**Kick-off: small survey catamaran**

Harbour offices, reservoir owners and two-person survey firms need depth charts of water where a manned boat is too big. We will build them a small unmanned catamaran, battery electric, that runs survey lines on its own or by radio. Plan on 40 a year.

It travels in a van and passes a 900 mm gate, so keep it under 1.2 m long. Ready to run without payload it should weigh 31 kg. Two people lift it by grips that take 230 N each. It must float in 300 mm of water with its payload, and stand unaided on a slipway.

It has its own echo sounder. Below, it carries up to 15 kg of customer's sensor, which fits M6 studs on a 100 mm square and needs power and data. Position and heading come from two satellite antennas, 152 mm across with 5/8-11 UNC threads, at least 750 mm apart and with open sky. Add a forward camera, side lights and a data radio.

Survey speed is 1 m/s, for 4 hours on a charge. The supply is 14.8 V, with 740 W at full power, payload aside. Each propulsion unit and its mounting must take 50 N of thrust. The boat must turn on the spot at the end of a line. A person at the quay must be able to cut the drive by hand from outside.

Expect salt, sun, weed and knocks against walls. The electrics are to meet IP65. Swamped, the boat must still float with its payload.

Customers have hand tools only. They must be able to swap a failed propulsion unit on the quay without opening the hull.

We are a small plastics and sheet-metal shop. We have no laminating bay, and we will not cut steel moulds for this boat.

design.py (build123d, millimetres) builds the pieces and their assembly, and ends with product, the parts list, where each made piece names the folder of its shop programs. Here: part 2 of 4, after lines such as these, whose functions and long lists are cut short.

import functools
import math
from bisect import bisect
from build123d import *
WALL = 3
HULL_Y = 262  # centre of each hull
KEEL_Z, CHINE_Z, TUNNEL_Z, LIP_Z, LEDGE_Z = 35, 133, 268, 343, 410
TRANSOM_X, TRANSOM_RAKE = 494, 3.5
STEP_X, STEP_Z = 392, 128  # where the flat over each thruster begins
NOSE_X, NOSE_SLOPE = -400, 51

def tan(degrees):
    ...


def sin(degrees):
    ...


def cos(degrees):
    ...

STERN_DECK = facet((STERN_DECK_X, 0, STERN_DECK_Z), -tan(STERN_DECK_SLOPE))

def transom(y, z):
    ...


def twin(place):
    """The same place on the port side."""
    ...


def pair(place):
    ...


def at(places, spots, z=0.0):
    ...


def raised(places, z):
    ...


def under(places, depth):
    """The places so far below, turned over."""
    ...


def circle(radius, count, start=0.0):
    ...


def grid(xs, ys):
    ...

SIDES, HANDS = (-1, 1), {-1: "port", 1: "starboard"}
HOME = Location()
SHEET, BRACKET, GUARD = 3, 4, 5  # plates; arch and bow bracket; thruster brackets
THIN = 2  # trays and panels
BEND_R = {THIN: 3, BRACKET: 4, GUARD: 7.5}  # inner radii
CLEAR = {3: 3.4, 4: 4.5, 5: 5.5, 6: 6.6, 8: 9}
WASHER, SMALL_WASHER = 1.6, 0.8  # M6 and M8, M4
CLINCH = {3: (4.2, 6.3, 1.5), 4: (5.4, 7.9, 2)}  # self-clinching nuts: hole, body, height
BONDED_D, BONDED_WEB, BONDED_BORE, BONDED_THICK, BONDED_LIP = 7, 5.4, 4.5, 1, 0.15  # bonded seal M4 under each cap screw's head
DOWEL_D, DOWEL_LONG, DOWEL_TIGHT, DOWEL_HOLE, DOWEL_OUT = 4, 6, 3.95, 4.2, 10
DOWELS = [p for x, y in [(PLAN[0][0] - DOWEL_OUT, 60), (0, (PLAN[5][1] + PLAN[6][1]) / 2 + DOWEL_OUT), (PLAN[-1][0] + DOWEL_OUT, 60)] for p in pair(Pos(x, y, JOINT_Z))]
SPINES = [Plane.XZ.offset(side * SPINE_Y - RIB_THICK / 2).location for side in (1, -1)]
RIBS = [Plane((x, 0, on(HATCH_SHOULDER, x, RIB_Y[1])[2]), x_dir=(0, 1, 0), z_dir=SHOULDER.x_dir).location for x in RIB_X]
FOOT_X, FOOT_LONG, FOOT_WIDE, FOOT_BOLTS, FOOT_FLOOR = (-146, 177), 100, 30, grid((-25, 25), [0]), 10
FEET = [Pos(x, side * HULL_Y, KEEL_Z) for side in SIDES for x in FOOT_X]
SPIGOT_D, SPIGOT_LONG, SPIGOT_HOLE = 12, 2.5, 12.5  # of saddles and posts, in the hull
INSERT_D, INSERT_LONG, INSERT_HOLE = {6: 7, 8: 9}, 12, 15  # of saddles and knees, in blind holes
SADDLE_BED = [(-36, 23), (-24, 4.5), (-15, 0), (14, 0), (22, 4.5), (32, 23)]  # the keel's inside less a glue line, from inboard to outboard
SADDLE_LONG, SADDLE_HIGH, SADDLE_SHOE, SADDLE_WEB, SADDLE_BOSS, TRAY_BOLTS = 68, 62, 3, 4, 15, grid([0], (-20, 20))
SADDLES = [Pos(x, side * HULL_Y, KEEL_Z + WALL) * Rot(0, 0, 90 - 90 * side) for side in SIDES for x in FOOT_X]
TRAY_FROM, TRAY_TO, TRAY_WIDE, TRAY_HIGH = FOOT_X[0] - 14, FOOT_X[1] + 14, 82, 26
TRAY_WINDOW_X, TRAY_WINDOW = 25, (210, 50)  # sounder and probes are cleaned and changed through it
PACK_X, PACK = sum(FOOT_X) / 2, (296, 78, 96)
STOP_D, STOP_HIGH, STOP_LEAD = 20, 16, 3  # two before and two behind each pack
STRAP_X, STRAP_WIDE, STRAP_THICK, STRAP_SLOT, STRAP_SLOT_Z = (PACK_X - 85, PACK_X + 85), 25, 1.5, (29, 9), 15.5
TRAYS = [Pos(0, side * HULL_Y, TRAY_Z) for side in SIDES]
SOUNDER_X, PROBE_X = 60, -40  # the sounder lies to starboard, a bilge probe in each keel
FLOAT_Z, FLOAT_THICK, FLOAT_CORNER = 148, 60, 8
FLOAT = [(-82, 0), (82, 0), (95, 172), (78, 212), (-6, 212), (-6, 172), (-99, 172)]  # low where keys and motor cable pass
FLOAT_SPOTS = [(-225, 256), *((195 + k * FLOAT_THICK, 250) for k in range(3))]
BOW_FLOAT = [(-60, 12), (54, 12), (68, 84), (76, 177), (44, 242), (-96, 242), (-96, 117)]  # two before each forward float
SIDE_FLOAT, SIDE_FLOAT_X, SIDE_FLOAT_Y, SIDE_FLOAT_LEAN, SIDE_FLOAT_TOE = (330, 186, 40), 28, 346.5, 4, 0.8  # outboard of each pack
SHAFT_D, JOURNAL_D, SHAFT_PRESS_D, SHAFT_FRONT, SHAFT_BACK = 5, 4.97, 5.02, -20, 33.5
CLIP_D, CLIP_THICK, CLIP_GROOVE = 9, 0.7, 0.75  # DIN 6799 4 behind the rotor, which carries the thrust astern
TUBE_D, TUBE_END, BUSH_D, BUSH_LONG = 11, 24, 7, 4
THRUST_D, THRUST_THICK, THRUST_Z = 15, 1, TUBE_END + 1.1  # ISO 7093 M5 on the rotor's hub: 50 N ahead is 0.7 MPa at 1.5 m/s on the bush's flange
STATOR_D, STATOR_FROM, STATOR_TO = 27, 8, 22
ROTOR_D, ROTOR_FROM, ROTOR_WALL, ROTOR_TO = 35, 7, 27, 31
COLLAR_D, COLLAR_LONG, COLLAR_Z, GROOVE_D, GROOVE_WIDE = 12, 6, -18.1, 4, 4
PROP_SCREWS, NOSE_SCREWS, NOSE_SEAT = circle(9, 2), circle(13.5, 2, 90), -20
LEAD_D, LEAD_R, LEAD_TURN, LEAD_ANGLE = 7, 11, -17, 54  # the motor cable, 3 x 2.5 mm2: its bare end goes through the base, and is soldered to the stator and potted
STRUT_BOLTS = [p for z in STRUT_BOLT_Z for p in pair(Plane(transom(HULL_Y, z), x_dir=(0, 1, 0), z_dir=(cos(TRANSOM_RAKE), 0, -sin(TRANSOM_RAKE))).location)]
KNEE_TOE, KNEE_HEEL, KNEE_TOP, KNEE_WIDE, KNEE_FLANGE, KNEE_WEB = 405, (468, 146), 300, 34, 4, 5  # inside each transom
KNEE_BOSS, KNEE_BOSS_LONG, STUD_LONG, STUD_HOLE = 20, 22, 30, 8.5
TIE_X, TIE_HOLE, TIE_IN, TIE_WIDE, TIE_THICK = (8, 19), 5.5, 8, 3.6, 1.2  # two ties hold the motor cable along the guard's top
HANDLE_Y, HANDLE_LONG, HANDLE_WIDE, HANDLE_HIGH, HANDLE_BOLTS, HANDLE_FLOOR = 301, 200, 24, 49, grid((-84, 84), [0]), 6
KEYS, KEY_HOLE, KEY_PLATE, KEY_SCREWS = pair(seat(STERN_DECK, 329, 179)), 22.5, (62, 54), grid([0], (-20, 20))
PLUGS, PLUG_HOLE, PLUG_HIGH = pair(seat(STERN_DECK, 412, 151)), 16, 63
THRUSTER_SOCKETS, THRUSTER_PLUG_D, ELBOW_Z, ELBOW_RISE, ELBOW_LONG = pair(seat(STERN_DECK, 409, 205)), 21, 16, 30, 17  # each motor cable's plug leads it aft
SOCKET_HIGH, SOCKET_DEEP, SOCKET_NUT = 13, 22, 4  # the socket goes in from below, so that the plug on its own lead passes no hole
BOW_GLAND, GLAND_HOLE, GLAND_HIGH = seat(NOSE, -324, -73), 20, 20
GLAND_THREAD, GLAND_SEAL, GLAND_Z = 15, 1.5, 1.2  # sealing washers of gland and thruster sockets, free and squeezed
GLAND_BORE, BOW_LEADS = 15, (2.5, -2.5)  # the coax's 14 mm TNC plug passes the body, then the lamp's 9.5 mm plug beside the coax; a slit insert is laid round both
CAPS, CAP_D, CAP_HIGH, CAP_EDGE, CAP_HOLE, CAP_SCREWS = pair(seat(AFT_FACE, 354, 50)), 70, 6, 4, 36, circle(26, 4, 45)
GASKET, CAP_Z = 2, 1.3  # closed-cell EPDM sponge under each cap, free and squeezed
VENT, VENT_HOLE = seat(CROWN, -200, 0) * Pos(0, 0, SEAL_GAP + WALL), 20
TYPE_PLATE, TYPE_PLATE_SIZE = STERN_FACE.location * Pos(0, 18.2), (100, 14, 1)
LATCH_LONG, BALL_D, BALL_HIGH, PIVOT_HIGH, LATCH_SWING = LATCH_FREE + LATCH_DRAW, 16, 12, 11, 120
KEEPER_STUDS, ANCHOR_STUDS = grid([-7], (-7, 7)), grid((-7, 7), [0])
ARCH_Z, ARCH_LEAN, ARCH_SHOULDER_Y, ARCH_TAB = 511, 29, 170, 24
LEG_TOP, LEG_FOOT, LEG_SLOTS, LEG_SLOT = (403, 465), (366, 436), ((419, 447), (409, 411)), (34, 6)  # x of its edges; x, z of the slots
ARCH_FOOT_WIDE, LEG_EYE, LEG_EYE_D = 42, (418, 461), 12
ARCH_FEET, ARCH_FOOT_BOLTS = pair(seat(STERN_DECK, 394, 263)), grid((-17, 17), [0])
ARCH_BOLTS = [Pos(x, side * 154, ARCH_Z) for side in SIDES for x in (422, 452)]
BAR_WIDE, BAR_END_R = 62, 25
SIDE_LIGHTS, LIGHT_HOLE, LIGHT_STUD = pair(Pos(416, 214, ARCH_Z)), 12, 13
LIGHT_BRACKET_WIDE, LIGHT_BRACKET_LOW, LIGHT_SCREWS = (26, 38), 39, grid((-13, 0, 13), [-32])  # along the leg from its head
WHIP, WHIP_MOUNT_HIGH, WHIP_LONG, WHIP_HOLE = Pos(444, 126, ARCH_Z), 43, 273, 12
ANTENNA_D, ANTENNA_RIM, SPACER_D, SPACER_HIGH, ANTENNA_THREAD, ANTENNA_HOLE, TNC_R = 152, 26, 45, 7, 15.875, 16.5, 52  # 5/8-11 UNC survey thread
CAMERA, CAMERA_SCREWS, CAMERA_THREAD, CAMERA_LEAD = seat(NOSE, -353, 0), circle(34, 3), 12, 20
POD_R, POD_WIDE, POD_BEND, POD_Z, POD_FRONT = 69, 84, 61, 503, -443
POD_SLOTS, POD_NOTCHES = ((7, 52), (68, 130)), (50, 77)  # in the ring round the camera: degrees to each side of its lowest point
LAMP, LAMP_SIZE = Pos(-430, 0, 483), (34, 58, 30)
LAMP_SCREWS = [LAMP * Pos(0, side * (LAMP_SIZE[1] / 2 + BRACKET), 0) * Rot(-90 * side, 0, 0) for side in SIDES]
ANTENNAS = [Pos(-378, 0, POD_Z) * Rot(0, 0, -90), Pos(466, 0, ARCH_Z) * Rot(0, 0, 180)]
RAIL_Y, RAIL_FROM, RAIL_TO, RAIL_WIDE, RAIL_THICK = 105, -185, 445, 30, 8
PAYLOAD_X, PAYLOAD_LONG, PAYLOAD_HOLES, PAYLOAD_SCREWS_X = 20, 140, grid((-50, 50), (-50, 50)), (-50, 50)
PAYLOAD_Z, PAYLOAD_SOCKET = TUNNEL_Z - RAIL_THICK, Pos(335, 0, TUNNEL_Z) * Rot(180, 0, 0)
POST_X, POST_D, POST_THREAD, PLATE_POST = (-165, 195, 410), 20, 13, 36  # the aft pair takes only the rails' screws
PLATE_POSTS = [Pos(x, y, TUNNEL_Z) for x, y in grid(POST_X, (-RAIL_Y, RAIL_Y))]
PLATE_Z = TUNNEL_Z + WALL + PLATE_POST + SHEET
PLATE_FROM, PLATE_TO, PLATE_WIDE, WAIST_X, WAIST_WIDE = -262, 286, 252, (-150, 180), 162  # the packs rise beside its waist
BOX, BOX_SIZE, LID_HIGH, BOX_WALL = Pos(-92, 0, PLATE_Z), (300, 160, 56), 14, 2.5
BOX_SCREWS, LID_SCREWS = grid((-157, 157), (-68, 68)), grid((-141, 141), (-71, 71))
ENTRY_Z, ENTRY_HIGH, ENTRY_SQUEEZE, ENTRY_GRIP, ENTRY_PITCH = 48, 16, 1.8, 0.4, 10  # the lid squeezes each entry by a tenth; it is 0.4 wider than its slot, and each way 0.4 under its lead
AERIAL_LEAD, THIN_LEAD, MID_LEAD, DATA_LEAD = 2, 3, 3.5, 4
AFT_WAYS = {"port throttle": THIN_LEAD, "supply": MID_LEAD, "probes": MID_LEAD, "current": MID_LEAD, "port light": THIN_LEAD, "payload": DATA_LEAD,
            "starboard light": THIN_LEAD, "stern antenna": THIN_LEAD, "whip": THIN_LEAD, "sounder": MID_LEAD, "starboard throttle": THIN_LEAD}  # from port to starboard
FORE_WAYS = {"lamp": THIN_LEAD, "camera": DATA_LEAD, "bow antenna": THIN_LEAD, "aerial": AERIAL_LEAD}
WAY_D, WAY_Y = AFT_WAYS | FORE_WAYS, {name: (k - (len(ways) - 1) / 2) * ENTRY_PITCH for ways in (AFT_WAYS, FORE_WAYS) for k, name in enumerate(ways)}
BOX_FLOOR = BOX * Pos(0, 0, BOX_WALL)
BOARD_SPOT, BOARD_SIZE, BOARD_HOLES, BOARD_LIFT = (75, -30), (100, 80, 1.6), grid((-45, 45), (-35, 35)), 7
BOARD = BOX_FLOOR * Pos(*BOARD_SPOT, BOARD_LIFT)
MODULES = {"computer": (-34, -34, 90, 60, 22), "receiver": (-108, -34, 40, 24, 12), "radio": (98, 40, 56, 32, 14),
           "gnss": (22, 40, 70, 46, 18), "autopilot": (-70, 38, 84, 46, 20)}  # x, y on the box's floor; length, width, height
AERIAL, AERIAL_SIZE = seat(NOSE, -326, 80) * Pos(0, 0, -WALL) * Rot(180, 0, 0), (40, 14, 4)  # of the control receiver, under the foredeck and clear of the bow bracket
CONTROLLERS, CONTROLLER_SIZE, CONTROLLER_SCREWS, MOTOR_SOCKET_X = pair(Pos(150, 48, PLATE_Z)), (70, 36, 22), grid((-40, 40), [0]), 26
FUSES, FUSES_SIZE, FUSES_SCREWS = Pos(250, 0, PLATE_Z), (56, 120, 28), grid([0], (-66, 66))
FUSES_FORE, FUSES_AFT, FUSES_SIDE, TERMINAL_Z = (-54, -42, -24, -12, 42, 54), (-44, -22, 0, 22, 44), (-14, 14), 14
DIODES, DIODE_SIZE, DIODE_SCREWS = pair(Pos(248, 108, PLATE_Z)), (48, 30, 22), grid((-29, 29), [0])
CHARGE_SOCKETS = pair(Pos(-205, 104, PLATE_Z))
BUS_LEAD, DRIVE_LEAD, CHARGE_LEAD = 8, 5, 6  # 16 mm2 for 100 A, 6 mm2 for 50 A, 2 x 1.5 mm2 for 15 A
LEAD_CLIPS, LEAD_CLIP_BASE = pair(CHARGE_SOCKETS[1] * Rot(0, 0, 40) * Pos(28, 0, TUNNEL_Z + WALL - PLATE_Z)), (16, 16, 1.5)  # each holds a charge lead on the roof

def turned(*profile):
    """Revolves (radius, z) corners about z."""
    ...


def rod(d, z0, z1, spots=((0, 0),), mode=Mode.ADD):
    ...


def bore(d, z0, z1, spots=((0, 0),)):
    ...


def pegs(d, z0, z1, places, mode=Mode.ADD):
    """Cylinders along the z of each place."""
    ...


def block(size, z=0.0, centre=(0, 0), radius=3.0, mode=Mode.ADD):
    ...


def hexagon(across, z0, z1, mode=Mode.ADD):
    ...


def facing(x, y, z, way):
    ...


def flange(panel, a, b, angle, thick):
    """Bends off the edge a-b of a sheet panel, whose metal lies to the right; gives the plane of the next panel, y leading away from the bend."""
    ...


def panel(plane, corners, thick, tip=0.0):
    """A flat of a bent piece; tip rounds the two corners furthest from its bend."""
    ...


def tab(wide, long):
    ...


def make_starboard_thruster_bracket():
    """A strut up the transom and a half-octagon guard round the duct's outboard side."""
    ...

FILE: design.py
def other_hand(part):
    with BuildPart() as mirrored:
        add(part)
        mirror(about=Plane.XZ, mode=Mode.REPLACE)
    return mirrored.part


def make_port_thruster_bracket():
    return other_hand(make_starboard_thruster_bracket())


# ---------------------------------------------------------------- Arch and bow pod
LEG = Plane((0, ARCH_SHOULDER_Y, ARCH_Z - BRACKET), x_dir=(-1, 0, 0), z_dir=(0, cos(ARCH_LEAN), sin(ARCH_LEAN))).offset(-BRACKET)


def on_leg(x, z):
    return -x, (z - LEG.origin.Z) / cos(ARCH_LEAN)


LEG_HEAD = LEG.location * Pos(-SIDE_LIGHTS[1].position.X, 0, BRACKET)
LIGHT_BRACKETS = [twin(LEG_HEAD) * Rot(0, 0, 180), LEG_HEAD]


def make_starboard_arch_leg():
    top = -(BEND_R[BRACKET] + BRACKET) * tan((90 - ARCH_LEAN) / 2)
    knee = LEG.z_dir.get_angle(STERN_DECK.z_dir)
    above = (BEND_R[BRACKET] + BRACKET) * (1 - cos(knee))
    heel = [(-x, (above - (LEG.from_local_coords((-x, 0)) - STERN_DECK.origin).dot(STERN_DECK.z_dir)) / LEG.y_dir.dot(STERN_DECK.z_dir)) for x in LEG_FOOT]
    head = [(-x, top) for x in LEG_TOP]
    with BuildPart() as leg:
        panel(LEG, [*heel, *head[::-1]], BRACKET)
        panel(flange(LEG, head[1], head[0], ARCH_LEAN - 90, BRACKET), tab(LEG_TOP[1] - LEG_TOP[0], ARCH_TAB), BRACKET, 5)
        panel(flange(LEG, *heel, knee, BRACKET), tab(math.dist(*heel), ARCH_FOOT_WIDE), BRACKET, 20)
        with BuildSketch(LEG):
            with Locations(*(on_leg(x, z) for x, z in LEG_SLOTS)):
                SlotOverall(*LEG_SLOT)
        extrude(amount=BRACKET, mode=Mode.SUBTRACT)
        pegs(CLEAR[5], -1, BRACKET + 1, at(ARCH_FEET[1:], ARCH_FOOT_BOLTS), Mode.SUBTRACT)
        pegs(CLEAR[5], -2 * BRACKET - 1, 0, ARCH_BOLTS[2:], Mode.SUBTRACT)
        pegs(CLEAR[4], -BRACKET - 1, 1, at(LIGHT_BRACKETS[1:], LIGHT_SCREWS), Mode.SUBTRACT)
        pegs(LEG_EYE_D, -1, BRACKET + 1, [LEG.location * Pos(*on_leg(*LEG_EYE))], Mode.SUBTRACT)  # for the light's lead
    return leg.part


def make_port_arch_leg():
    return other_hand(make_starboard_arch_leg())


def make_light_bracket():
    """Screwed to the leg; it props the crossbar's end, where the side light's nut clamps the two together."""
    angle, (narrow, wide) = 90 + ARCH_LEAN, LIGHT_BRACKET_WIDE
    back = (BEND_R[THIN] + THIN) * tan(angle / 2)
    stud = SIDE_LIGHTS[1].position.Y - ARCH_SHOULDER_Y - back
    half = [(narrow / 2, -back), (narrow / 2, -back - 6), (wide / 2, 12 - LIGHT_BRACKET_LOW), (wide / 2, -LIGHT_BRACKET_LOW)]
    with BuildPart() as bracket:
        panel(Plane.XY, half + [(-x, y) for x, y in reversed(half)], THIN)
        shelf = flange(Plane.XY, (-narrow / 2, -back), (narrow / 2, -back), angle, THIN)
        panel(shelf, tab(narrow, stud + narrow / 2), THIN, narrow / 2 - 1)
        pegs(LIGHT_HOLE + 0.5, -1, THIN + 1, [shelf.location * Pos(0, stud)], Mode.SUBTRACT)
        bore(CLEAR[4], 0, THIN, LIGHT_SCREWS)
    return bracket.part


def make_crossbar():
    """A flat bar that sweeps aft to the antenna; the whip's hole has a spare twin to port."""
    middle, end = ANTENNAS[1].position.X, SIDE_LIGHTS[1].position
    with BuildPart() as bar:
        with BuildSketch(Plane.XY.offset(ARCH_Z - BRACKET)):
            with BuildLine():
                for side in SIDES:
                    ThreePointArc((end.X + side * BAR_END_R, -end.Y - side * 9), (middle + side * (BAR_WIDE / 2 + 2), 0), (end.X + side * BAR_END_R, end.Y + side * 9))
                    ThreePointArc((end.X - BAR_END_R, side * (end.Y - 9)), (end.X - 9, side * (end.Y + BAR_END_R)), (end.X + BAR_END_R, side * (end.Y + 9)))
            make_face()
        extrude(amount=BRACKET)
        for places, d in ((ARCH_BOLTS, CLEAR[5]), (SIDE_LIGHTS, LIGHT_HOLE + 0.5), (pair(WHIP), WHIP_HOLE + 0.5), (ANTENNAS[1:], ANTENNA_HOLE)):
            pegs(d, -BRACKET, 0, places, Mode.SUBTRACT)
    return bar.part


POD = Plane(CAMERA)


def make_bow_bracket():
    """A slotted ring under the camera, an upright, and a roof that carries antenna and lamp."""
    ear = LAMP_SIZE[1] / 2 - BEND_R[BRACKET]
    with BuildPart() as bracket:
        with BuildSketch(POD):
            Circle(POD_R)
            with Locations((POD_BEND - 10, 0)):
                Rectangle(20, POD_WIDE)
            with Locations((POD_BEND + 10, 0)):
                Rectangle(20, 2 * POD_R, mode=Mode.SUBTRACT)
            for side in SIDES:
                for ends in POD_SLOTS:
                    first, last = sorted(180 + side * angle for angle in ends)
                    SlotArc(Edge.make_circle(POD_R - 10, start_angle=first, end_angle=last), 8, mode=Mode.SUBTRACT)
                for angle in POD_NOTCHES:
                    with PolarLocations(POD_R - 4, 1, 180 + side * angle):
                        Rectangle(12, 6, mode=Mode.SUBTRACT)
            Circle(CAMERA_LEAD / 2, mode=Mode.SUBTRACT)
            with Locations(*CAMERA_SCREWS):
                Circle(CLEAR[5] / 2, mode=Mode.SUBTRACT)
        extrude(amount=BRACKET)
        upright = flange(POD, (POD_BEND, POD_WIDE / 2), (POD_BEND, -POD_WIDE / 2), 90 - NOSE_SLOPE, BRACKET)
        high = POD_Z - BRACKET - BEND_R[BRACKET] - upright.origin.Z
        panel(upright, tab(POD_WIDE, high), BRACKET)
        roof = flange(upright, (-POD_WIDE / 2, high), (POD_WIDE / 2, high), 90, BRACKET)
        long = roof.origin.X - POD_FRONT
        root = long - 2 * (LAMP.position.X - POD_FRONT)
        half = [(POD_WIDE / 2, 0), (POD_WIDE / 2, 40), (ear + 6, root - 6), (ear - 4, root - 6), (ear - 4, root), (ear, root), (ear, long)]
        panel(roof, half + [(-x, y) for x, y in reversed(half)], BRACKET)
        for ends in (((ear, long), (ear, root)), ((-ear, root), (-ear, long))):
            panel(flange(roof, *ends, 90, BRACKET), tab(long - root, 24), BRACKET, 10)
        pegs(ANTENNA_HOLE, -BRACKET, 0, ANTENNAS[:1], Mode.SUBTRACT)
        pegs(CLEAR[5], -BRACKET, 0, LAMP_SCREWS, Mode.SUBTRACT)
    return bracket.part


def make_antenna_spacer():
    with BuildPart() as spacer:
        rod(SPACER_D, 0, SPACER_HIGH)
        chamfer(spacer.edges().group_by(Axis.Z)[-1], 0.5)
        bore(ANTENNA_HOLE, 0, SPACER_HIGH)
    return spacer.part


# ---------------------------------------------------------------- Deck caps, feet, plates and trays
def make_deck_cap():
    """Blanks a port for a payload's cables."""
    with BuildPart() as cap:
        rod(CAP_D, 0, CAP_HIGH)
        fillet(cap.edges().group_by(Axis.Z)[-1], CAP_EDGE)
        bore(CLEAR[4], 0, CAP_HIGH, CAP_SCREWS)
    return cap.part


def flat_ring(d, thick, hole, screws, screw_d):
    with BuildPart() as ring:
        rod(d, 0, thick)
        bore(hole, 0, thick)
        bore(screw_d, 0, thick, screws)
    return ring.part


def flat_plate(size, radius, *holes):
    """holes: (diameter, spots)."""
    with BuildPart() as plate:
        block(size, radius=radius)
        for d, spots in holes:
            bore(d, 0, size[2], spots)
    return plate.part


def make_cap_gasket():
    return flat_ring(CAP_D, GASKET, CAP_HOLE, CAP_SCREWS, CLEAR[4])


def make_cap_backing_ring():
    return flat_ring(CAP_D - 4, GUARD, CAP_HOLE, CAP_SCREWS, 4)


def make_camera_backing_ring():
    return flat_ring(86, SHEET, 40, CAMERA_SCREWS, CLEAR[5])


def make_handle_backing_plate():
    return flat_plate((HANDLE_LONG - 6, 22, SHEET), 4, (CLEAR[6], HANDLE_BOLTS))


def make_arch_backing_plate():
    return flat_plate((66, 28, SHEET), 5, (CLEAR[5], ARCH_FOOT_BOLTS))


KNEE_STUDS = raised([Pos(0, -HULL_Y, 0) * bolt for bolt in STRUT_BOLTS[1::2]], -WALL)


def make_transom_knee():
    """Bonded to the transom and to the flat over the thruster, so that the strut bends before the shell is hurt; its studs stand in blind holes"""
    rise = (CHINE_Z - STEP_Z) / (transom(0, CHINE_Z)[0] - STEP_X)
    on_flat = lambda x: (x, STEP_Z + rise * (x - STEP_X) + WALL * math.hypot(1, rise))
    on_transom = lambda z: (transom(0, z)[0] - WALL / cos(TRANSOM_RAKE), z)
    bed = [on_flat(KNEE_TOE), on_flat(KNEE_HEEL[0]), on_transom(KNEE_HEEL[1]), on_transom(KNEE_TOP)]
    inward = [(0, 1), (-0.4, 1), (-1, 0.4), (-1, 0)]
    back = lambda by: [(x + dx * by, z + dz * by) for (x, z), (dx, dz) in zip(bed, inward)]
    with BuildPart() as knee:
        with BuildSketch(Plane.XZ):
            Polygon(*bed, *back(KNEE_FLANGE)[::-1], align=None)
        extrude(amount=KNEE_WIDE / 2, both=True)
        with BuildSketch(Plane.XZ):
            Polygon(*bed, *back(2 * KNEE_FLANGE)[::-3], align=None)
        extrude(amount=KNEE_WEB / 2, both=True)
        pegs(KNEE_BOSS, -KNEE_BOSS_LONG, -1, KNEE_STUDS)
        pegs(INSERT_D[8], -INSERT_HOLE, 1, KNEE_STUDS, Mode.SUBTRACT)
    return knee.part


def make_switch_plate():
    return flat_plate((*KEY_PLATE, THIN), 12, (KEY_HOLE, [(0, 0)]), (CLEAR[5], KEY_SCREWS))


def make_type_plate():
    return flat_plate(TYPE_PLATE_SIZE, 2)


def make_keel_foot():
    with BuildPart() as foot:
        with BuildSketch():
            with BuildLine():
                for side in SIDES:
                    ThreePointArc((-FOOT_LONG / 2, side * 6), (0, side * FOOT_WIDE / 2), (FOOT_LONG / 2, side * 6))
                    Line((side * FOOT_LONG / 2, -6), (side * FOOT_LONG / 2, 6))
            make_face()
        extrude(amount=-KEEL_Z)
        fillet(foot.edges().filter_by(Axis.Z), 5)
        chamfer(foot.edges().group_by(Axis.Z)[0], 1.5)
        bore(CLEAR[6], -FOOT_FLOOR, 0, FOOT_BOLTS)
        bore(13.5, -KEEL_Z, -FOOT_FLOOR, FOOT_BOLTS)
    return foot.part


SADDLE_INSERTS = under(at([HOME], FOOT_BOLTS), SPIGOT_LONG) + at([HOME], TRAY_BOLTS, SADDLE_HIGH)


def make_keel_saddle():
    """A frame bonded into the keel's floor and flanks: it takes the foot's screws from below and the tray's from above, all in blind holes"""
    section = [*SADDLE_BED, (28, SADDLE_HIGH), (-28, SADDLE_HIGH)]
    inward = [(1.2, 0), (0.8, 0.6), (0.3, 1), (-0.3, 1), (-0.8, 0.6), (-1.2, 0)]
    with BuildPart() as saddle:
        rod(SADDLE_BOSS, 0, SADDLE_HIGH, TRAY_BOLTS)
        with BuildSketch(Plane.YZ):
            Polygon(*section, align=None)
        extrude(amount=SADDLE_BOSS, both=True, mode=Mode.INTERSECT)
        with BuildSketch(Plane.YZ):
            Polygon(*section, align=None)
            with Locations((0, SADDLE_SHOE + 9)):  # limber hole
                Circle(9, mode=Mode.SUBTRACT)
        extrude(amount=SADDLE_WEB / 2, both=True)
        with BuildSketch(Plane.YZ):
            Polygon(*SADDLE_BED, *[(y + dy * SADDLE_SHOE, z + dz * SADDLE_SHOE) for (y, z), (dy, dz) in zip(SADDLE_BED, inward)][::-1], align=None)
        extrude(amount=SADDLE_LONG / 2, both=True)
        rod(SADDLE_BOSS, 0, INSERT_HOLE + 3, FOOT_BOLTS)
        rod(SPIGOT_D, -SPIGOT_LONG, 0, FOOT_BOLTS)
        chamfer(saddle.edges().group_by(Axis.Z)[0], 0.5)
        pegs(INSERT_D[6], -INSERT_HOLE, 0, SADDLE_INSERTS, Mode.SUBTRACT)
    return saddle.part


def make_plate_post():
    """Tapped M6 from both ends; bonded into a hole in the tunnel's roof, its blind thread keeps the spray out"""
    with BuildPart() as post:
        rod(POST_D, 0, PLATE_POST)
        rod(SPIGOT_D, -SPIGOT_LONG, 0)
        chamfer(post.edges().group_by(Axis.Z)[0] + post.edges().group_by(Axis.Z)[-1], 0.5)
        for end, way in ((-SPIGOT_LONG, 1), (PLATE_POST, -1)):
            bore(6, end, end + way * POST_THREAD)
            bore(5, end, end + way * (POST_THREAD + 3))
    return post.part


def make_battery_tray():
    """Its straps are threaded through the slots on the bench, and stay there"""
    half, heel = TRAY_WIDE / 2 - BEND_R[THIN], THIN + BEND_R[THIN]
    with BuildPart() as tray:
        panel(Plane.XY, [(TRAY_FROM, -half), (TRAY_TO, -half), (TRAY_TO, half), (TRAY_FROM, half)], THIN)
        for ends in (((TRAY_FROM, half), (TRAY_TO, half)), ((TRAY_TO, -half), (TRAY_FROM, -half))):
            panel(flange(Plane.XY, *ends, 90, THIN), tab(TRAY_TO - TRAY_FROM, TRAY_HIGH - heel), THIN, 8)
        with BuildSketch(Plane.XZ):
            with Locations(*grid(STRAP_X, [STRAP_SLOT_Z])):
                RectangleRounded(*STRAP_SLOT, 1.5)
        extrude(amount=TRAY_WIDE, both=True, mode=Mode.SUBTRACT)
        block((*TRAY_WINDOW, THIN), centre=(TRAY_WINDOW_X, 0), radius=10, mode=Mode.SUBTRACT)
        bore(CLEAR[6], 0, THIN, [(x, y) for x in FOOT_X for _, y in TRAY_BOLTS])
    return tray.part


def make_battery_stop():
    with BuildPart() as stop:
        rod(STOP_D, 0, STOP_HIGH)
        chamfer(stop.edges().group_by(Axis.Z)[-1], STOP_LEAD)
        bore(CLEAR[6], 0, STOP_HIGH)
    return stop.part


def foam_slab(corners, thick=FLOAT_THICK):
    with BuildPart() as foam:
        with BuildSketch() as section:
            Polygon(*corners, align=None)
            fillet(section.vertices(), FLOAT_CORNER)
        extrude(amount=thick)
    return foam.part


def make_float():
    return foam_slab(FLOAT)


def make_bow_float():
    return foam_slab(BOW_FLOAT)


def make_side_float():
    long, tall, thick = SIDE_FLOAT
    return foam_slab(tab(long, tall), thick)


def in_plan(places):
    return [(place.position.X, place.position.Y) for place in places]


EQUIPMENT_NUTS = {4: at([BOX], BOX_SCREWS) + at([FUSES], FUSES_SCREWS), 3: at(CONTROLLERS, CONTROLLER_SCREWS) + at(DIODES, DIODE_SCREWS)}
PLATE_SCREWS = [post for post in PLATE_POSTS if post.position.X < PLATE_TO]


def clinch_holes():
    return [(CLINCH[d][0], in_plan(places)) for d, places in EQUIPMENT_NUTS.items()]


def make_equipment_plate():
    """Carries the electrics above the bilge and spreads the heat of box and controllers"""
    half = [(PLATE_FROM, PLATE_WIDE / 2), (WAIST_X[0], PLATE_WIDE / 2), *grid(WAIST_X, [WAIST_WIDE / 2]), (WAIST_X[1], PLATE_WIDE / 2), (PLATE_TO, PLATE_WIDE / 2)]
    with BuildPart() as plate:
        with BuildSketch() as blank:
            Polygon(*((x, -y) for x, y in half), *half[::-1], align=None)
            fillet(blank.vertices(), 10)
        extrude(amount=SHEET)
        for d, spots in [(CLEAR[6], in_plan(PLATE_SCREWS)), (PLUG_HOLE + 0.5, in_plan(CHARGE_SOCKETS)), *clinch_holes()]:
            bore(d, 0, SHEET, spots)
    return plate.part


RAIL_THREADS = [(PAYLOAD_X + x, 0) for x in PAYLOAD_SCREWS_X]


def make_payload_rail():
    with BuildPart() as rail:
        with Locations(((RAIL_FROM + RAIL_TO) / 2, 0, RAIL_THICK / 2)):
            Box(RAIL_TO - RAIL_FROM, RAIL_WIDE, RAIL_THICK)
        bore(CLEAR[6], 0, RAIL_THICK, grid(POST_X, [0]))
        bore(6, 0, RAIL_THICK, RAIL_THREADS)
    return rail.part


def make_payload_plate():
    """Across the rails, with four M6 studs on a 100 square for a sensor's strut"""
    return flat_plate((PAYLOAD_LONG, 2 * RAIL_Y + RAIL_WIDE, SHEET), 12, (CLEAR[6], grid(PAYLOAD_SCREWS_X, (-RAIL_Y, RAIL_Y))), (6, PAYLOAD_HOLES))


def make_power_board():
    return flat_plate(BOARD_SIZE, 2, (3.2, BOARD_HOLES))


# ---------------------------------------------------------------- Bought: thruster parts
def make_stator():
    with BuildPart() as stator:
        rod(STATOR_D, STATOR_FROM + 2, STATOR_TO - 2)
        with PolarLocations(STATOR_D / 2, 12), Locations((0, 0, (STATOR_FROM + STATOR_TO) / 2)):
            Box(3, 1.6, STATOR_TO - STATOR_FROM, mode=Mode.SUBTRACT)
        rod(STATOR_D - 2.5, STATOR_FROM, STATOR_TO)
        bore(TUBE_D, STATOR_FROM, STATOR_TO)
    return stator.part


def make_rotor():
    inside = ROTOR_D / 2 - 1.4
    with BuildPart() as rotor:
        turned((inside, ROTOR_FROM), (ROTOR_D / 2, ROTOR_FROM), (ROTOR_D / 2, ROTOR_TO - 0.5), (ROTOR_D / 2 - 0.5, ROTOR_TO), (SHAFT_D / 2, ROTOR_TO),
               (SHAFT_D / 2, THRUST_Z + THRUST_THICK), (7, THRUST_Z + THRUST_THICK), (7, ROTOR_WALL), (inside, ROTOR_WALL))
        with PolarLocations(STATOR_D / 2 + 1.8, 14), Locations((0, 0, (STATOR_FROM + STATOR_TO) / 2)):  # magnets
            Box(2.6, 5, STATOR_TO - STATOR_FROM - 2)
        bore(3, ROTOR_WALL, ROTOR_TO, PROP_SCREWS)
        bore(4, ROTOR_WALL, ROTOR_TO, circle(13, 2, 90))
    return rotor.part


def make_bush():
    with BuildPart() as bush:
        turned((SHAFT_D / 2, -BUSH_LONG), (BUSH_D / 2 - 0.3, -BUSH_LONG), (BUSH_D / 2, 0.5 - BUSH_LONG), (BUSH_D / 2, 0), (5.5, 0), (5.5, 1), (SHAFT_D / 2, 1))
    return bush.part


def make_cable_tie():
    """Drawn tight round the motor cable and through the guard's hole; x runs outboard from the cable's middle"""
    r, far = LEAD_D / 2, LEAD_D / 2 + TIE_IN - 2.1
    with BuildPart() as tie:
        for grow, mode in ((TIE_THICK, Mode.ADD), (0, Mode.SUBTRACT)):
            with BuildSketch(Plane.XZ):
                with BuildLine():
                    Polyline((0, r + grow), (far + grow, r + grow), (far + grow, r - GUARD - grow), (1, -r - grow), (0, -r - grow))
                    ThreePointArc((0, -r - grow), (-r - grow, 0), (0, r + grow))
                make_face()
            extrude(amount=TIE_WIDE / 2, both=True, mode=mode)
        block((4.6, 6.2, 6.4), -3.2, (-r - 2.3, 0), 1)  # head
    return tie.part


# ---------------------------------------------------------------- Bought: on deck
HANDLE_ENDS = [Plane((way * HANDLE_LONG / 2, 0, 0), x_dir=(-way * 26, 0, HANDLE_HIGH), z_dir=(way * HANDLE_HIGH, 0, 26)).location for way in SIDES]


def make_handle():
    foot = HANDLE_LONG / 2
    with BuildPart() as handle:
        with BuildSketch(Plane.XZ) as side:
            Polygon((-foot, 0), (30 - foot, 0), (45 - foot, HANDLE_HIGH - 17), (foot - 45, HANDLE_HIGH - 17), (foot - 30, 0), (foot, 0), (foot - 26, HANDLE_HIGH),
                    (26 - foot, HANDLE_HIGH), align=None)
            fillet(side.vertices().filter_by_position(Axis.Y, 1, HANDLE_HIGH), 8)
        extrude(amount=HANDLE_WIDE / 2, both=True)
        fillet([edge for edge in handle.edges() if abs(edge.center().Y) > 1 and edge.center().Z > 1], 3)
        add([end * make_handle_cover() for end in HANDLE_ENDS], mode=Mode.SUBTRACT)
        bore(CLEAR[6], 0, HANDLE_FLOOR, HANDLE_BOLTS)
        bore(12.5, HANDLE_FLOOR, HANDLE_HIGH, HANDLE_BOLTS)
    return handle.part


def make_handle_cover():
    """Shuts a bolt's pocket."""
    with BuildPart() as cover:
        block((48, 15, -1.2), centre=(26, 0), radius=2)
        rod(3, -4.5, -1.2, grid([8], (-4, 4)))
    return cover.part

def make_latch_strap():
    """Hooked, and so LATCH_DRAW longer than it is made."""
    crook = Pos(-LATCH_LONG, 0, 0) * Rot(0, -55, 0)
    with BuildPart() as strap:
        with BuildSketch(Plane.XY.offset(-5)) as body:
            Polygon((0, -7), (0, 7), (-12, 7), (-22, 11), (-40, 11), (-52, 4.5), (-52, -4.5), (-40, -11), (-22, -11), (-12, -7), align=None)
            with Locations((-31, 0)):
                SlotOverall(20, 7, mode=Mode.SUBTRACT)
        extrude(amount=10)
        Cylinder(7, 14, rotation=(90, 0, 0))
        Cylinder(2.05, 14, rotation=(90, 0, 0), mode=Mode.SUBTRACT)
        pegs(8, 48, LATCH_LONG, [Rot(0, -90, 0)])
        with Locations((-LATCH_LONG, 0, 0)):
            Sphere(BALL_D / 2, rotation=(90, 0, 0))
        with BuildSketch(Plane(crook * Plane.YZ.location)) as grip:
            Polygon((-5, 3), (5, 3), (7, 22), (16, 22), (19, 17), (25, 18), (23, 30), (12, 34), (-12, 34), (-23, 30), (-25, 18), (-19, 17), (-16, 22), (-7, 22), align=None)
            fillet(grip.vertices().filter_by_position(Axis.Y, 10, 40), 2.4)
        extrude(amount=5, both=True)
    return strap.part


def make_latch_anchor():
    with BuildPart() as anchor:
        block((24, 20, 2), radius=0.5)
        for side in SIDES:
            with BuildSketch(Plane.XZ.offset(side * 7.2)) as cheek:
                Polygon((-10, 0), (10, 0), (5, PIVOT_HIGH + 6), (-5, PIVOT_HIGH + 6), align=None)
                fillet(cheek.vertices().group_by(Axis.Y)[-1], 4)
            extrude(amount=side * 2)
        pegs(4, -10.5, 10.5, [Pos(0, 0, PIVOT_HIGH) * Rot(90, 0, 0)])
        rod(4, -10, 0, ANCHOR_STUDS)
    return anchor.part


def make_latch_keeper():
    with BuildPart() as keeper:
        block((24, 26, 2), centre=(-2, 0), radius=2)
        for side in SIDES:  # a fork that hooks over the ball
            with BuildSketch(Plane.XZ.offset(side * 4.4)):
                Polygon((6.2, 0), (9, 0), (9, 16), (6.5, 20), (4.4, 18.6), (6.2, 15.2), align=None)
            extrude(amount=side * 6)
        rod(4, -10, 0, KEEPER_STUDS)
    return keeper.part


KEY_STUDS, KEY_DEEP, KEY_PIN_Z, KEY_TURN = grid([0], (-11, 11)), 52, -8, 90


def make_isolator():
    with BuildPart() as switch:
        block((34, 54, 10), -WALL - 10, radius=12)
        rod(42, 14 - KEY_DEEP, -WALL - 10)
        rod(KEY_HOLE - 0.5, -WALL, THIN)
        rod(8, -KEY_DEEP, 14 - KEY_DEEP, KEY_STUDS)
        rod(14, 9 - KEY_DEEP, 14 - KEY_DEEP, KEY_STUDS)
        bore(14, -12, THIN)
        with BuildSketch(Plane.XZ):  # bayonet: the key comes out only at off
            with Locations((7.5, KEY_PIN_Z)):
                Rectangle(4, 3.3)
        revolve(axis=Axis.Z, revolution_arc=KEY_TURN, mode=Mode.SUBTRACT)
        block((6, 3.3, 3.3), KEY_PIN_Z - 1.65, (6.5, 0), 0.2, Mode.SUBTRACT)
        block((3.3, 6, 14), KEY_PIN_Z - 1.65, (0, 6.5), 0.2, Mode.SUBTRACT)
        bore(5, -WALL - 9, -WALL, KEY_SCREWS)
    return switch.part


def make_isolator_key():
    with BuildPart() as key:
        turned((0, -12), (6.95, -12), (6.95, THIN + 0.1), (10, THIN + 0.1), (11, 24), (7, 30), (0, 30))
        pegs(3, 0, 9.2, [facing(0, 0, KEY_PIN_Z, (1, 0, 0))])
        with BuildSketch(Plane.XZ) as flag:
            Polygon((-29, 39), (-7, 28), (30, 30), (33, 44), (-24, 57), align=None)
            fillet(flag.vertices(), 3)
        extrude(amount=4.5, both=True)
    return key.part


def make_deck_socket():
    with BuildPart() as socket:
        turned((0, -14), (PLUG_HOLE / 2, -14), (PLUG_HOLE / 2, 0), (12.5, 0), (12.5, 3), (8, 3), (8, 13), (6, 13), (6, 4), (0, 4))
        with Locations((5.5, 0, 8.5)):  # key
            Box(2, 2, 9)
    return socket.part


def make_deck_plug():
    with BuildPart() as plug:
        turned((0, 13), (8, 13), (8, 3), (11.5, 3), (11.5, 12), (9, 34), (8, 43), (10, 46), (10, PLUG_HIGH - 3), (8, PLUG_HIGH), (0, PLUG_HIGH))
    return plug.part


def make_socket_cap():
    with BuildPart() as cap:
        turned((0, 13), (PLUG_HOLE / 2, 13), (PLUG_HOLE / 2, 3), (11.5, 3), (11.5, 15), (10, 16.5), (0, 16.5))
    return cap.part


def make_thruster_socket():
    """Its flange draws a sealing washer against the deck's underside; its lead is potted into its back"""
    shoulder = -WALL - GLAND_Z
    with BuildPart() as socket:
        turned((0, -SOCKET_DEEP), (7, -SOCKET_DEEP), (PLUG_HOLE / 2, shoulder - 4), (PLUG_HOLE / 2, SOCKET_HIGH - 0.5), (PLUG_HOLE / 2 - 0.5, SOCKET_HIGH), (6, SOCKET_HIGH), (6, 0), (0, 0))
        hexagon(22, shoulder - 4, shoulder)
        with Locations((5.5, 0, SOCKET_HIGH / 2)):  # key
            Box(2, 2, SOCKET_HIGH)
    return socket.part


ELBOW = Pos(0, 0, ELBOW_Z) * Rot(0, 90 - ELBOW_RISE, 0)


def make_thruster_plug():
    """An elbow moulded onto the motor cable, with a coupling ring; its contacts and its seal are left undrawn"""
    foot, rim = SOCKET_NUT + 0.5, THRUSTER_PLUG_D / 2
    with BuildPart() as plug:
        turned((0, foot), (rim - 0.5, foot), (rim, foot + 0.5), (rim, SOCKET_HIGH + 1), (8.5, SOCKET_HIGH + 2), (8.5, ELBOW_Z + 3), (5.5, ELBOW_Z + 6.5), (0, ELBOW_Z + 6.5))
        add(Solid.make_cone(6, LEAD_D / 2 + 1, ELBOW_LONG, Plane(ELBOW)))
        bore(PLUG_HOLE, foot, SOCKET_HIGH)
    return plug.part


def make_gland():
    with BuildPart() as gland:
        turned((0, -GLAND_THREAD), (GLAND_HOLE / 2, -GLAND_THREAD), (GLAND_HOLE / 2, 0), (10.5, 0), (10.5, 6), (12, 6), (12, GLAND_HIGH - 4), (9, GLAND_HIGH), (0, GLAND_HIGH))
        hexagon(24, 0, 4)
        bore(GLAND_BORE, -GLAND_THREAD, GLAND_HIGH)
    return gland.part


def make_gland_insert():
    with BuildPart() as insert:
        rod(GLAND_BORE, 6, GLAND_HIGH)
        bore(THIN_LEAD, 6, GLAND_HIGH, grid(BOW_LEADS, [0]))
    return insert.part


def make_vent():
    with BuildPart() as vent:
        turned((7, -14), (VENT_HOLE / 2, -14), (VENT_HOLE / 2, 0), (18, 0), (18, 10), (16, 12), (0, 12), (0, 8), (7, 8))
        bore(7, 0, 12, circle(20.3, 8))
        pegs(2.5, 0, 20, [facing(0, 0, 4, (x, y, 0)) for x, y in circle(1, 4)], Mode.SUBTRACT)
    return vent.part


def make_antenna_base():
    rim = ANTENNA_D / 2
    with BuildPart() as base:
        turned((0, 0), (26, 0), (29, 13), (rim - 6, ANTENNA_RIM - 6), (rim, ANTENNA_RIM - 3), (rim, ANTENNA_RIM - 1), (0, ANTENNA_RIM - 1))
        rod(9, 4, 18, [(TNC_R, 0)])
        rod(14, -10, 4, [(TNC_R, 0)])  # TNC plug
        bore(ANTENNA_THREAD, 0, 19)
    return base.part


def make_antenna_radome():
    rim, foot = ANTENNA_D / 2, ANTENNA_RIM - 1
    with BuildPart() as radome:
        with BuildSketch(Plane.XZ):
            with BuildLine():
                Polyline((0, foot + 17), (0, foot), (rim, foot), (rim, foot + 2))
                RadiusArc((rim, foot + 2), (rim - 7, foot + 9), -9)
                ThreePointArc((rim - 7, foot + 9), (35, foot + 15), (0, foot + 17))
            make_face()
        revolve(axis=Axis.Z)
    return radome.part


def make_side_light():
    with BuildPart() as light:
        turned((0, -LIGHT_STUD), (LIGHT_HOLE / 2, -LIGHT_STUD), (LIGHT_HOLE / 2, 0), (22, 0), (24, 2), (24, 6), (22.5, 7), (22.5, 19), (24, 20), (24, 25), (21, 28), (17, 28), (16, 30), (0, 30))
    return light.part


def make_whip_mount():
    with BuildPart() as mount:
        block((42, 30, 5), radius=6)
        rod(WHIP_HOLE, -11, 0)
        pegs(37, -13, 13, [Pos(0, 0, 21) * Rot(0, 90, 0)])
        pegs(12, -17, 17, [Pos(0, 0, 21) * Rot(0, 90, 0)])
        with BuildSketch(*(Plane.YZ.offset(side * 17) for side in SIDES)):  # sockets of the pivot's screw
            with Locations((0, 21)):
                RegularPolygon(2.5, 6, major_radius=False)
        extrude(amount=3, both=True, mode=Mode.SUBTRACT)
        rod(22, 30, WHIP_MOUNT_HIGH)
        rod(38, WHIP_MOUNT_HIGH - 3, WHIP_MOUNT_HIGH)
        bore(ANTENNA_THREAD, WHIP_MOUNT_HIGH - 11, WHIP_MOUNT_HIGH)  # N type, 5/8-24
    return mount.part


def make_whip():
    with BuildPart() as whip:
        turned((0, -9), (ANTENNA_THREAD / 2, -9), (ANTENNA_THREAD / 2, 0), (10, 0), (10, 18), (8.5, 18), (8.5, WHIP_LONG - 10), (9.5, WHIP_LONG - 10), (9.5, WHIP_LONG - 2),
               (7.5, WHIP_LONG), (0, WHIP_LONG))
    return whip.part


CAMERA_BALL_R, CAMERA_BALL_Z, CAMERA_SNOUT = 54, 25, 63
CAMERA_EYE = facing(0, 0, CAMERA_BALL_Z, (-cos(NOSE_SLOPE), 0, sin(NOSE_SLOPE)))


def make_camera():
    with BuildPart() as snout:
        turned((0, 30), (33, 30), (31, 52), (25, CAMERA_SNOUT), (11, CAMERA_SNOUT), (11, CAMERA_SNOUT - 3), (0, CAMERA_SNOUT - 3))
    with BuildPart() as camera:
        with BuildSketch(Plane.XZ):
            with Locations((0, CAMERA_BALL_Z)):
                Circle(CAMERA_BALL_R)
            Polygon((0, 0), (53, 0), (55.5, 8), (55.5, 20), (0, 20), align=None)  # collar
            Rectangle(100, 100, align=Align.MIN, mode=Mode.INTERSECT)
        revolve(axis=Axis.Z)
        add(snout.part.moved(CAMERA_EYE))
        bore(5, 0, CAMERA_THREAD, CAMERA_SCREWS)
    return camera.part


def make_camera_lens():
    with BuildPart() as lens:
        rod(22, CAMERA_SNOUT - 3, CAMERA_SNOUT - 1)
    return lens.part


LAMP_FACE = Plane.YZ.offset(-LAMP_SIZE[0] / 2)


def make_bow_lamp():
    with BuildPart() as lamp:
        with BuildSketch(LAMP_FACE):
            RectangleRounded(*LAMP_SIZE[1:], 5)
        extrude(amount=LAMP_SIZE[0])
        with BuildSketch(LAMP_FACE):
            RectangleRounded(LAMP_SIZE[1] - 8, LAMP_SIZE[2] - 8, 3)
        extrude(amount=1.5, mode=Mode.SUBTRACT)
        pegs(5, -BRACKET - 9, 0, [LAMP.inverse() * screw for screw in LAMP_SCREWS], Mode.SUBTRACT)
    return lamp.part


# ---------------------------------------------------------------- Bought: inside
PACK_LEADS, PACK_CHARGE, PACK_SOCKET_HIGH, LOOP_LONG, LOOP_HIGH = grid([128], (12, -12)), (-128, 0), 8, 100, 22


def make_battery():
    with BuildPart() as pack:
        with BuildSketch(Plane.YZ):
            with Locations((0, PACK[2] / 2)):
                RectangleRounded(*PACK[1:], 5)
        extrude(amount=PACK[0] / 2, both=True)
        rod(16, PACK[2], PACK[2] + PACK_SOCKET_HIGH, [*PACK_LEADS, PACK_CHARGE])  # keyed sockets
        with BuildSketch(Plane.XZ):  # carry loop
            with Locations((0, PACK[2])):
                RectangleRounded(LOOP_LONG + 6, 2 * LOOP_HIGH + 6, 13)
                RectangleRounded(LOOP_LONG, 2 * LOOP_HIGH, 10, mode=Mode.SUBTRACT)
        extrude(amount=10, both=True)
    return pack.part


CHARGE_FUSE_SIZE, CHARGE_OUTLET = (34, 16, 24), (21, 0, 10)


def make_charge_fuse():
    """The charge lead's plug on the pack, with the fuse under its cap: no length of the lead is unfused. x runs inboard."""
    long, wide, high = CHARGE_FUSE_SIZE
    with BuildPart() as plug:
        rod(22, -PACK_SOCKET_HIGH, 2)
        block(CHARGE_FUSE_SIZE, 2)
        block((long - 6, wide - 4, 6), high + 2)  # cap
        pegs(CHARGE_LEAD + 3, -6, 0, [facing(*CHARGE_OUTLET, (1, 0, 0))])
        bore(PLUG_HOLE, -PACK_SOCKET_HIGH, 0)
    return plug.part


LEAD_CLIP_Z = LEAD_CLIP_BASE[2] + CHARGE_LEAD / 2


def make_lead_clip():
    with BuildPart() as clip:
        with BuildSketch(Plane.YZ):
            with Locations((0, LEAD_CLIP_Z)):
                Circle(CHARGE_LEAD / 2 + 1.2)
                Circle(CHARGE_LEAD / 2, mode=Mode.SUBTRACT)
                Rectangle(CHARGE_LEAD - 1.5, CHARGE_LEAD, align=(Align.CENTER, Align.MIN), mode=Mode.SUBTRACT)
        extrude(amount=5, both=True)
        block(LEAD_CLIP_BASE, radius=2)
    return clip.part


def make_battery_strap():
    """Under the tray, in through its slots and over the pack."""
    wide, top = TRAY_WIDE / 2 + THIN, THIN + PACK[2]
    half = [(wide, 0), (wide, STRAP_SLOT_Z - 3.5), (PACK[1] / 2, STRAP_SLOT_Z - 0.5), (PACK[1] / 2, top)]
    with BuildPart() as strap:
        with BuildSketch(Plane.YZ):
            with BuildSketch(mode=Mode.PRIVATE) as load:
                Polygon(*half, *((-y, z) for y, z in reversed(half)), align=None)
                fillet(load.vertices().group_by(Axis.Y)[0] + load.vertices().group_by(Axis.Y)[-1], 5)
            add(offset(load.sketch, STRAP_THICK, mode=Mode.PRIVATE))
            add(load.sketch, mode=Mode.SUBTRACT)
        extrude(amount=STRAP_WIDE / 2, both=True)
        block((STRAP_WIDE + 6, 34, 7), top + STRAP_THICK)  # cam buckle
    return strap.part


def make_sounder():
    with BuildPart() as sounder:
        block((80, 24, 8), radius=10)
        block((80, 34, 16), 8, radius=12)
    return sounder.part


def make_bilge_probe():
    with BuildPart() as probe:
        block((36, 18, 24), radius=4)
        pegs(3, 0, 8, [facing(-18, y, 4, (-1, 0, 0)) for y in (-4, 4)])
    return probe.part


BOARD_BOSSES = in_plan(at([Pos(*BOARD_SPOT)], BOARD_HOLES))


def entry_wide(ways):
    return len(ways) * ENTRY_PITCH + 2


def make_box():
    long, wide, high = BOX_SIZE
    with BuildPart() as box:
        block(BOX_SIZE, radius=9)
        block((long + 28, wide, BOX_WALL), radius=9)
        block((long - 2 * BOX_WALL, wide - 2 * BOX_WALL, high), BOX_WALL, radius=9 - BOX_WALL, mode=Mode.SUBTRACT)
        rod(13, BOX_WALL, high, LID_SCREWS)
        rod(7, BOX_WALL, BOX_WALL + BOARD_LIFT, BOARD_BOSSES)
        bore(4, high - 10, high, LID_SCREWS)
        bore(3, BOX_WALL, BOX_WALL + BOARD_LIFT, BOARD_BOSSES)
        bore(CLEAR[4], 0, BOX_WALL, BOX_SCREWS)
        for end, ways in ((1, AFT_WAYS), (-1, FORE_WAYS)):
            with Locations((end * long / 2, 0, high - ENTRY_HIGH / 2)):
                Box(4 * BOX_WALL, entry_wide(ways), ENTRY_HIGH, mode=Mode.SUBTRACT)
    return box.part


def cable_entry(ways):
    """Split along its holes: the leads are laid in with their plugs on, and the lid squeezes it shut round them. It is drawn free; x runs through the wall."""
    wide, floor = entry_wide(ways), BOX_SIZE[2] - ENTRY_HIGH
    with BuildPart() as entry:
        block((BOX_WALL + 1, wide + ENTRY_GRIP, ENTRY_HIGH + ENTRY_SQUEEZE), floor - ENTRY_SQUEEZE / 2, radius=0.2)
        for side in SIDES:  # lips on both sides of the wall
            block((2, wide + 5, ENTRY_HIGH + 2), floor - 2.5, (side * (BOX_WALL / 2 + 1), 0), 0.5)
        for name, d in ways.items():
            pegs(d - ENTRY_GRIP, -2 * BOX_WALL, 2 * BOX_WALL, [facing(0, WAY_Y[name], ENTRY_Z, (1, 0, 0))], Mode.SUBTRACT)
    return entry.part


def make_box_lid():
    long, wide, _ = BOX_SIZE
    with BuildPart() as lid:
        block((long, wide, LID_HIGH), radius=9)
        block((long - 2 * BOX_WALL, wide - 2 * BOX_WALL, LID_HIGH - BOX_WALL), radius=9 - BOX_WALL, mode=Mode.SUBTRACT)
        rod(13, 0, LID_HIGH, LID_SCREWS)
        bore(CLEAR[4], 0, LID_HIGH, LID_SCREWS)
        bore(8.5, 5, LID_HIGH, LID_SCREWS)
    return lid.part


def socket_spots(name):
    _, _, long, wide, _ = MODULES[name]
    count = 4 if name in ("computer", "autopilot") else 2
    return grid([(k - (count - 1) / 2) * long / count * 0.8 for k in range(count)], (-wide / 4, wide / 4))


def module(name):
    """A cased unit with its keyed sockets on top."""
    _, _, long, wide, high = MODULES[name]
    with BuildPart() as unit:
        block((long, wide, high - 3))
        chamfer(unit.edges().group_by(Axis.Z)[-1], 1)
        with Locations(*((x, y, high - 3) for x, y in socket_spots(name))):
            Box(11, 6, 6)
    return unit.part


def make_computer():
    return module("computer")


def make_autopilot():
    return module("autopilot")


def make_gnss_receiver():
    return module("gnss")


def make_data_radio():
    return module("radio")


def make_control_receiver():
    return module("receiver")


def make_aerial():
    with BuildPart() as aerial:
        block(AERIAL_SIZE)
    return aerial.part


def make_speed_controller():
    long, wide, high = CONTROLLER_SIZE
    with BuildPart() as controller:
        block(CONTROLLER_SIZE)
        block((long + 20, 14, 2))
        with Locations(*((0, y, high) for y in range(-12, 13, 6))):  # fins
            Box(long, 3.5, 10, mode=Mode.SUBTRACT)
        block((12, 24, 11), high - 5, (MOTOR_SOCKET_X, 0), 2)  # keyed sockets: motor, supply, throttle
        block((4, 22, 10), TERMINAL_Z - 5, (long / 2 - 0.5, 0), 1)
        block((4, 10, 6), TERMINAL_Z - 3, (0.5 - long / 2, 0), 1)
        bore(CLEAR[3], 0, 2, CONTROLLER_SCREWS)
    return controller.part


DIODE_OUT_X = FUSES.position.X + FUSES_SIDE[1] - DIODES[1].position.X


def make_ideal_diode():
    """In at its forward end, out at either side."""
    long, wide, _ = DIODE_SIZE
    with BuildPart() as diode:
        block(DIODE_SIZE)
        block((long + 20, 14, 2))
        pegs(10, -1, 1.5, [facing(-long / 2, 0, TERMINAL_Z, (-1, 0, 0)), *(facing(DIODE_OUT_X, side * wide / 2, TERMINAL_Z, (0, side, 0)) for side in SIDES)])
        bore(CLEAR[3], 0, 2, DIODE_SCREWS)
    return diode.part


def make_fuse_block():
    long, wide, high = FUSES_SIZE
    with BuildPart() as fuses:
        block(FUSES_SIZE)
        block((18, wide + 24, 3))
        with Locations(*((0, y, high) for y in (-33, -11, 11, 33))):  # fuses
            Box(30, 10, 12)
        pegs(10, 0, 3, [*(facing(-long / 2, y, TERMINAL_Z, (-1, 0, 0)) for y in FUSES_FORE), *(facing(long / 2, y, TERMINAL_Z, (1, 0, 0)) for y in FUSES_AFT),
                        *(facing(x, side * wide / 2, TERMINAL_Z, (0, side, 0)) for x in FUSES_SIDE for side in SIDES)])
        bore(CLEAR[4], 0, 3, FUSES_SCREWS)
    return fuses.part


# ---------------------------------------------------------------- Standard parts
def button_screw(d, long):
    head, high, key = {3: (5.7, 1.65, 2), 4: (7.6, 2.2, 2.5), 5: (9.5, 2.75, 3), 6: (10.5, 3.3, 4)}[d]
    with BuildPart() as screw:
        turned((0, -long), (0.38 * d, -long), (d / 2, 0.12 * d - long), (d / 2, 0), (head / 2, 0), (head / 2, 0.15 * high), (0.42 * head, 0.55 * high), (0.4 * d + 0.1, high), (0, high))
        hexagon(key, 0.4 * high, high, Mode.SUBTRACT)
    return screw.part


def cap_screw(d, long):
    head, key = {3: (5.5, 2.5), 4: (7, 3), 6: (10, 5)}[d]
    with BuildPart() as screw:
        turned((0, -long), (0.4 * d, -long), (d / 2, 0.1 * d - long), (d / 2, 0), (head / 2, 0), (head / 2, 0.9 * d), (head / 2 - 0.1 * d, d), (0, d))
        hexagon(key, 0.45 * d, d, Mode.SUBTRACT)
    return screw.part


def countersunk_screw(long):
    with BuildPart() as screw:
        turned((0, -long), (1.2, -long), (1.5, 0.3 - long), (1.5, -1.86), (3.36, 0), (0, 0))
        hexagon(2, -1.3, 0, Mode.SUBTRACT)
    return screw.part


def set_screw(d, long):
    with BuildPart() as screw:
        turned((0, -long), (0.4 * d, -long), (d / 2, 0.1 * d - long), (d / 2, 0), (0, 0))
        hexagon(d / 2, -d / 2, 0, Mode.SUBTRACT)
    return screw.part


def clinch_stud(d, long):
    with BuildPart() as stud:
        turned((0, 0), (d / 2, 0), (d / 2, long - 0.1 * d), (0.4 * d, long), (0, long))
    return stud.part


def hex_bolt(d, long, across, high):
    with BuildPart() as bolt:
        turned((0, -long), (0.4 * d, -long), (d / 2, 0.1 * d - long), (d / 2, 0), (0, 0))
        hexagon(across, 0, high)
    return bolt.part


def nut(d, across, high, collar=0.0):
    with BuildPart() as part:
        hexagon(across, 0, high)
        if collar:
            rod(0.85 * across, high, high + collar)
        bore(d, 0, high + collar)
    return part.part


def make_cap_seal_lip():
    """The rubber of a bonded seal, free: it stands proud of its steel ring on both sides."""
    inner, outer = BONDED_BORE / 2, BONDED_WEB / 2
    crest = [inner + share * (outer - inner) for share in (0.25, 0.5)]
    with BuildPart() as lip:
        turned((inner, 0.3 * BONDED_THICK), *((r, -BONDED_LIP) for r in crest), (outer, 0), (outer, BONDED_THICK), *((r, BONDED_THICK + BONDED_LIP) for r in crest[::-1]), (inner, 0.7 * BONDED_THICK))
    return lip.part


def clinch_nut(d):
    hole, body, high = CLINCH[d]
    with BuildPart() as part:
        rod(body, 0, high)
        rod(hole, -0.9, 0)
        bore(d, -0.9, high)
    return part.part


def make_shaft_clip():
    with BuildPart() as clip:
        rod(CLIP_D, 0, CLIP_THICK)
        bore(GROOVE_D, 0, CLIP_THICK)
        block((CLIP_D, 3.3, CLIP_THICK), centre=(CLIP_D / 2, 0), radius=0.1, mode=Mode.SUBTRACT)
    return clip.part


def make_grommet():
    neck = LEG_EYE_D / 2
    with BuildPart() as grommet:
        turned((4, -1.8), (neck - 0.5, -1.8), (neck + 0.9, 0), (neck, 0), (neck, BRACKET), (neck + 2, BRACKET), (neck + 1.5, BRACKET + 1.8), (4, BRACKET + 1.8))
    return grommet.part


def dome_nut():
    with BuildPart() as part:
        hexagon(13, 0, 6.4)
        rod(12.3, 6.4, 16)
        fillet(part.edges().group_by(Axis.Z)[-1], 6)
        bore(8, 0, 9.6)
    return part.part


def make_dowel():
    with BuildPart() as dowel:
        Cylinder(DOWEL_D / 2, DOWEL_LONG, align=(Align.CENTER, Align.CENTER, Align.MIN))
        chamfer(dowel.edges().filter_by(GeomType.CIRCLE), 0.4)
    return dowel.part


def sleeve(d, hole, z0, z1):
    with BuildPart() as part:
        rod(d, z0, z1)
        bore(hole, z0, z1)
    return part.part


# ---------------------------------------------------------------- Where every copy stands
def within(parents, places):
    return [parent * place for parent in parents for place in places]


def athwart(x, y, side):
    """The place of a foam slab that stands across a hull from x aftward, its own x pointing outboard."""
    return Plane((x + FLOAT_THICK * (side < 0), side * y, FLOAT_Z), x_dir=(0, side, 0), z_dir=(side, 0, 0)).location


SOUNDER, BILGE_PROBES = Pos(SOUNDER_X, HULL_Y, KEEL_Z + WALL), pair(Pos(PROBE_X, HULL_Y, KEEL_Z + WALL))
STOPS = at(SADDLES, TRAY_BOLTS, SADDLE_HIGH + THIN)
CHARGE_FUSES = pair(TRAYS[1] * Pos(PACK_X, 0, THIN) * Pos(*PACK_CHARGE, PACK[2] + PACK_SOCKET_HIGH) * Rot(0, 0, -90))
PAYLOAD = Pos(PAYLOAD_X, 0, PAYLOAD_Z)
WASHER_BITE = (GLAND_SEAL - GLAND_Z) / 2  # each face of a sealing washer gives so much
PLACES = {
    "Hull": [HOME], "Deck": [HOME], "Hatch": [HOME], "Hatch seal": [HOME], "Fender": [HOME],
    "Dowel": raised(DOWELS, -DOWEL_LONG / 2), "Hatch rib": RIBS, "Hatch spine": SPINES, "Coaming": [HOME],
    "Keel foot": FEET,
    "Foot washer": under(at(FEET, FOOT_BOLTS), FOOT_FLOOR),
    "Foot screw": under(at(FEET, FOOT_BOLTS), FOOT_FLOOR + WASHER),
    "Keel saddle": SADDLES, "Saddle insert": within(SADDLES, SADDLE_INSERTS),
    "Battery tray": TRAYS,
    "Battery stop": STOPS, "Stop screw": raised(STOPS, STOP_HIGH),
    "Battery": at(TRAYS, [(PACK_X, 0)], THIN),
    "Battery strap": at(TRAYS, grid(STRAP_X, [0])),
    "Float": [athwart(x, y, side) for side in SIDES for x, y in FLOAT_SPOTS],
    "Bow float": [athwart(FLOAT_SPOTS[0][0] - k * FLOAT_THICK, HULL_Y, side) for k in (1, 2) for side in SIDES],
    "Side float": [Pos(SIDE_FLOAT_X, side * SIDE_FLOAT_Y, FLOAT_Z) * Rot(0, 0, 90 - (90 - SIDE_FLOAT_TOE) * side) * Rot(90 - SIDE_FLOAT_LEAN, 0, 0) for side in SIDES],
    "Echo sounder": [SOUNDER], "Bilge probe": BILGE_PROBES,
    "Payload rail": [Pos(0, side * RAIL_Y, PAYLOAD_Z) for side in SIDES], "Rail screw": under(PLATE_POSTS, RAIL_THICK),
    "Payload plate": raised([PAYLOAD], -SHEET),
    "Payload stud": under(at([PAYLOAD], PAYLOAD_HOLES), 0),
    "Payload plate screw": under(at([PAYLOAD], grid(PAYLOAD_SCREWS_X, (-RAIL_Y, RAIL_Y))), SHEET),
    "Payload socket": [PAYLOAD_SOCKET], "Socket cap": [PAYLOAD_SOCKET, *CHARGE_SOCKETS], "Payload socket nut": under([PAYLOAD_SOCKET], WALL),
    "Plate post": raised(PLATE_POSTS, WALL),
    "Equipment plate": [Pos(0, 0, PLATE_Z - SHEET)],
    "Equipment plate screw": raised(PLATE_SCREWS, PLATE_Z - TUNNEL_Z),
    "Box nut": under(EQUIPMENT_NUTS[4], SHEET), "Controller nut": under(EQUIPMENT_NUTS[3], SHEET),
    "Electronics box": [BOX], "Box lid": raised([BOX], BOX_SIZE[2]),
    "Box screw": at([BOX], BOX_SCREWS, BOX_WALL) + at([FUSES], FUSES_SCREWS, 3),
    "Lid screw": at([BOX], LID_SCREWS, BOX_SIZE[2] + 5),
    "Aft cable entry": at([BOX], [((BOX_SIZE[0] - BOX_WALL) / 2, 0)]), "Fore cable entry": at([BOX], [((BOX_WALL - BOX_SIZE[0]) / 2, 0)]),
    "Power board": [BOARD],
    "Board screw": at([BOARD], BOARD_HOLES, BOARD_SIZE[2]),
    **{name: [BOX_FLOOR * Pos(*MODULES[key][:2])] for name, key in (("Computer", "computer"), ("Autopilot", "autopilot"), ("GNSS receiver", "gnss"),
                                                                    ("Data radio", "radio"), ("Control receiver", "receiver"))},
    "Receiver aerial": [AERIAL],
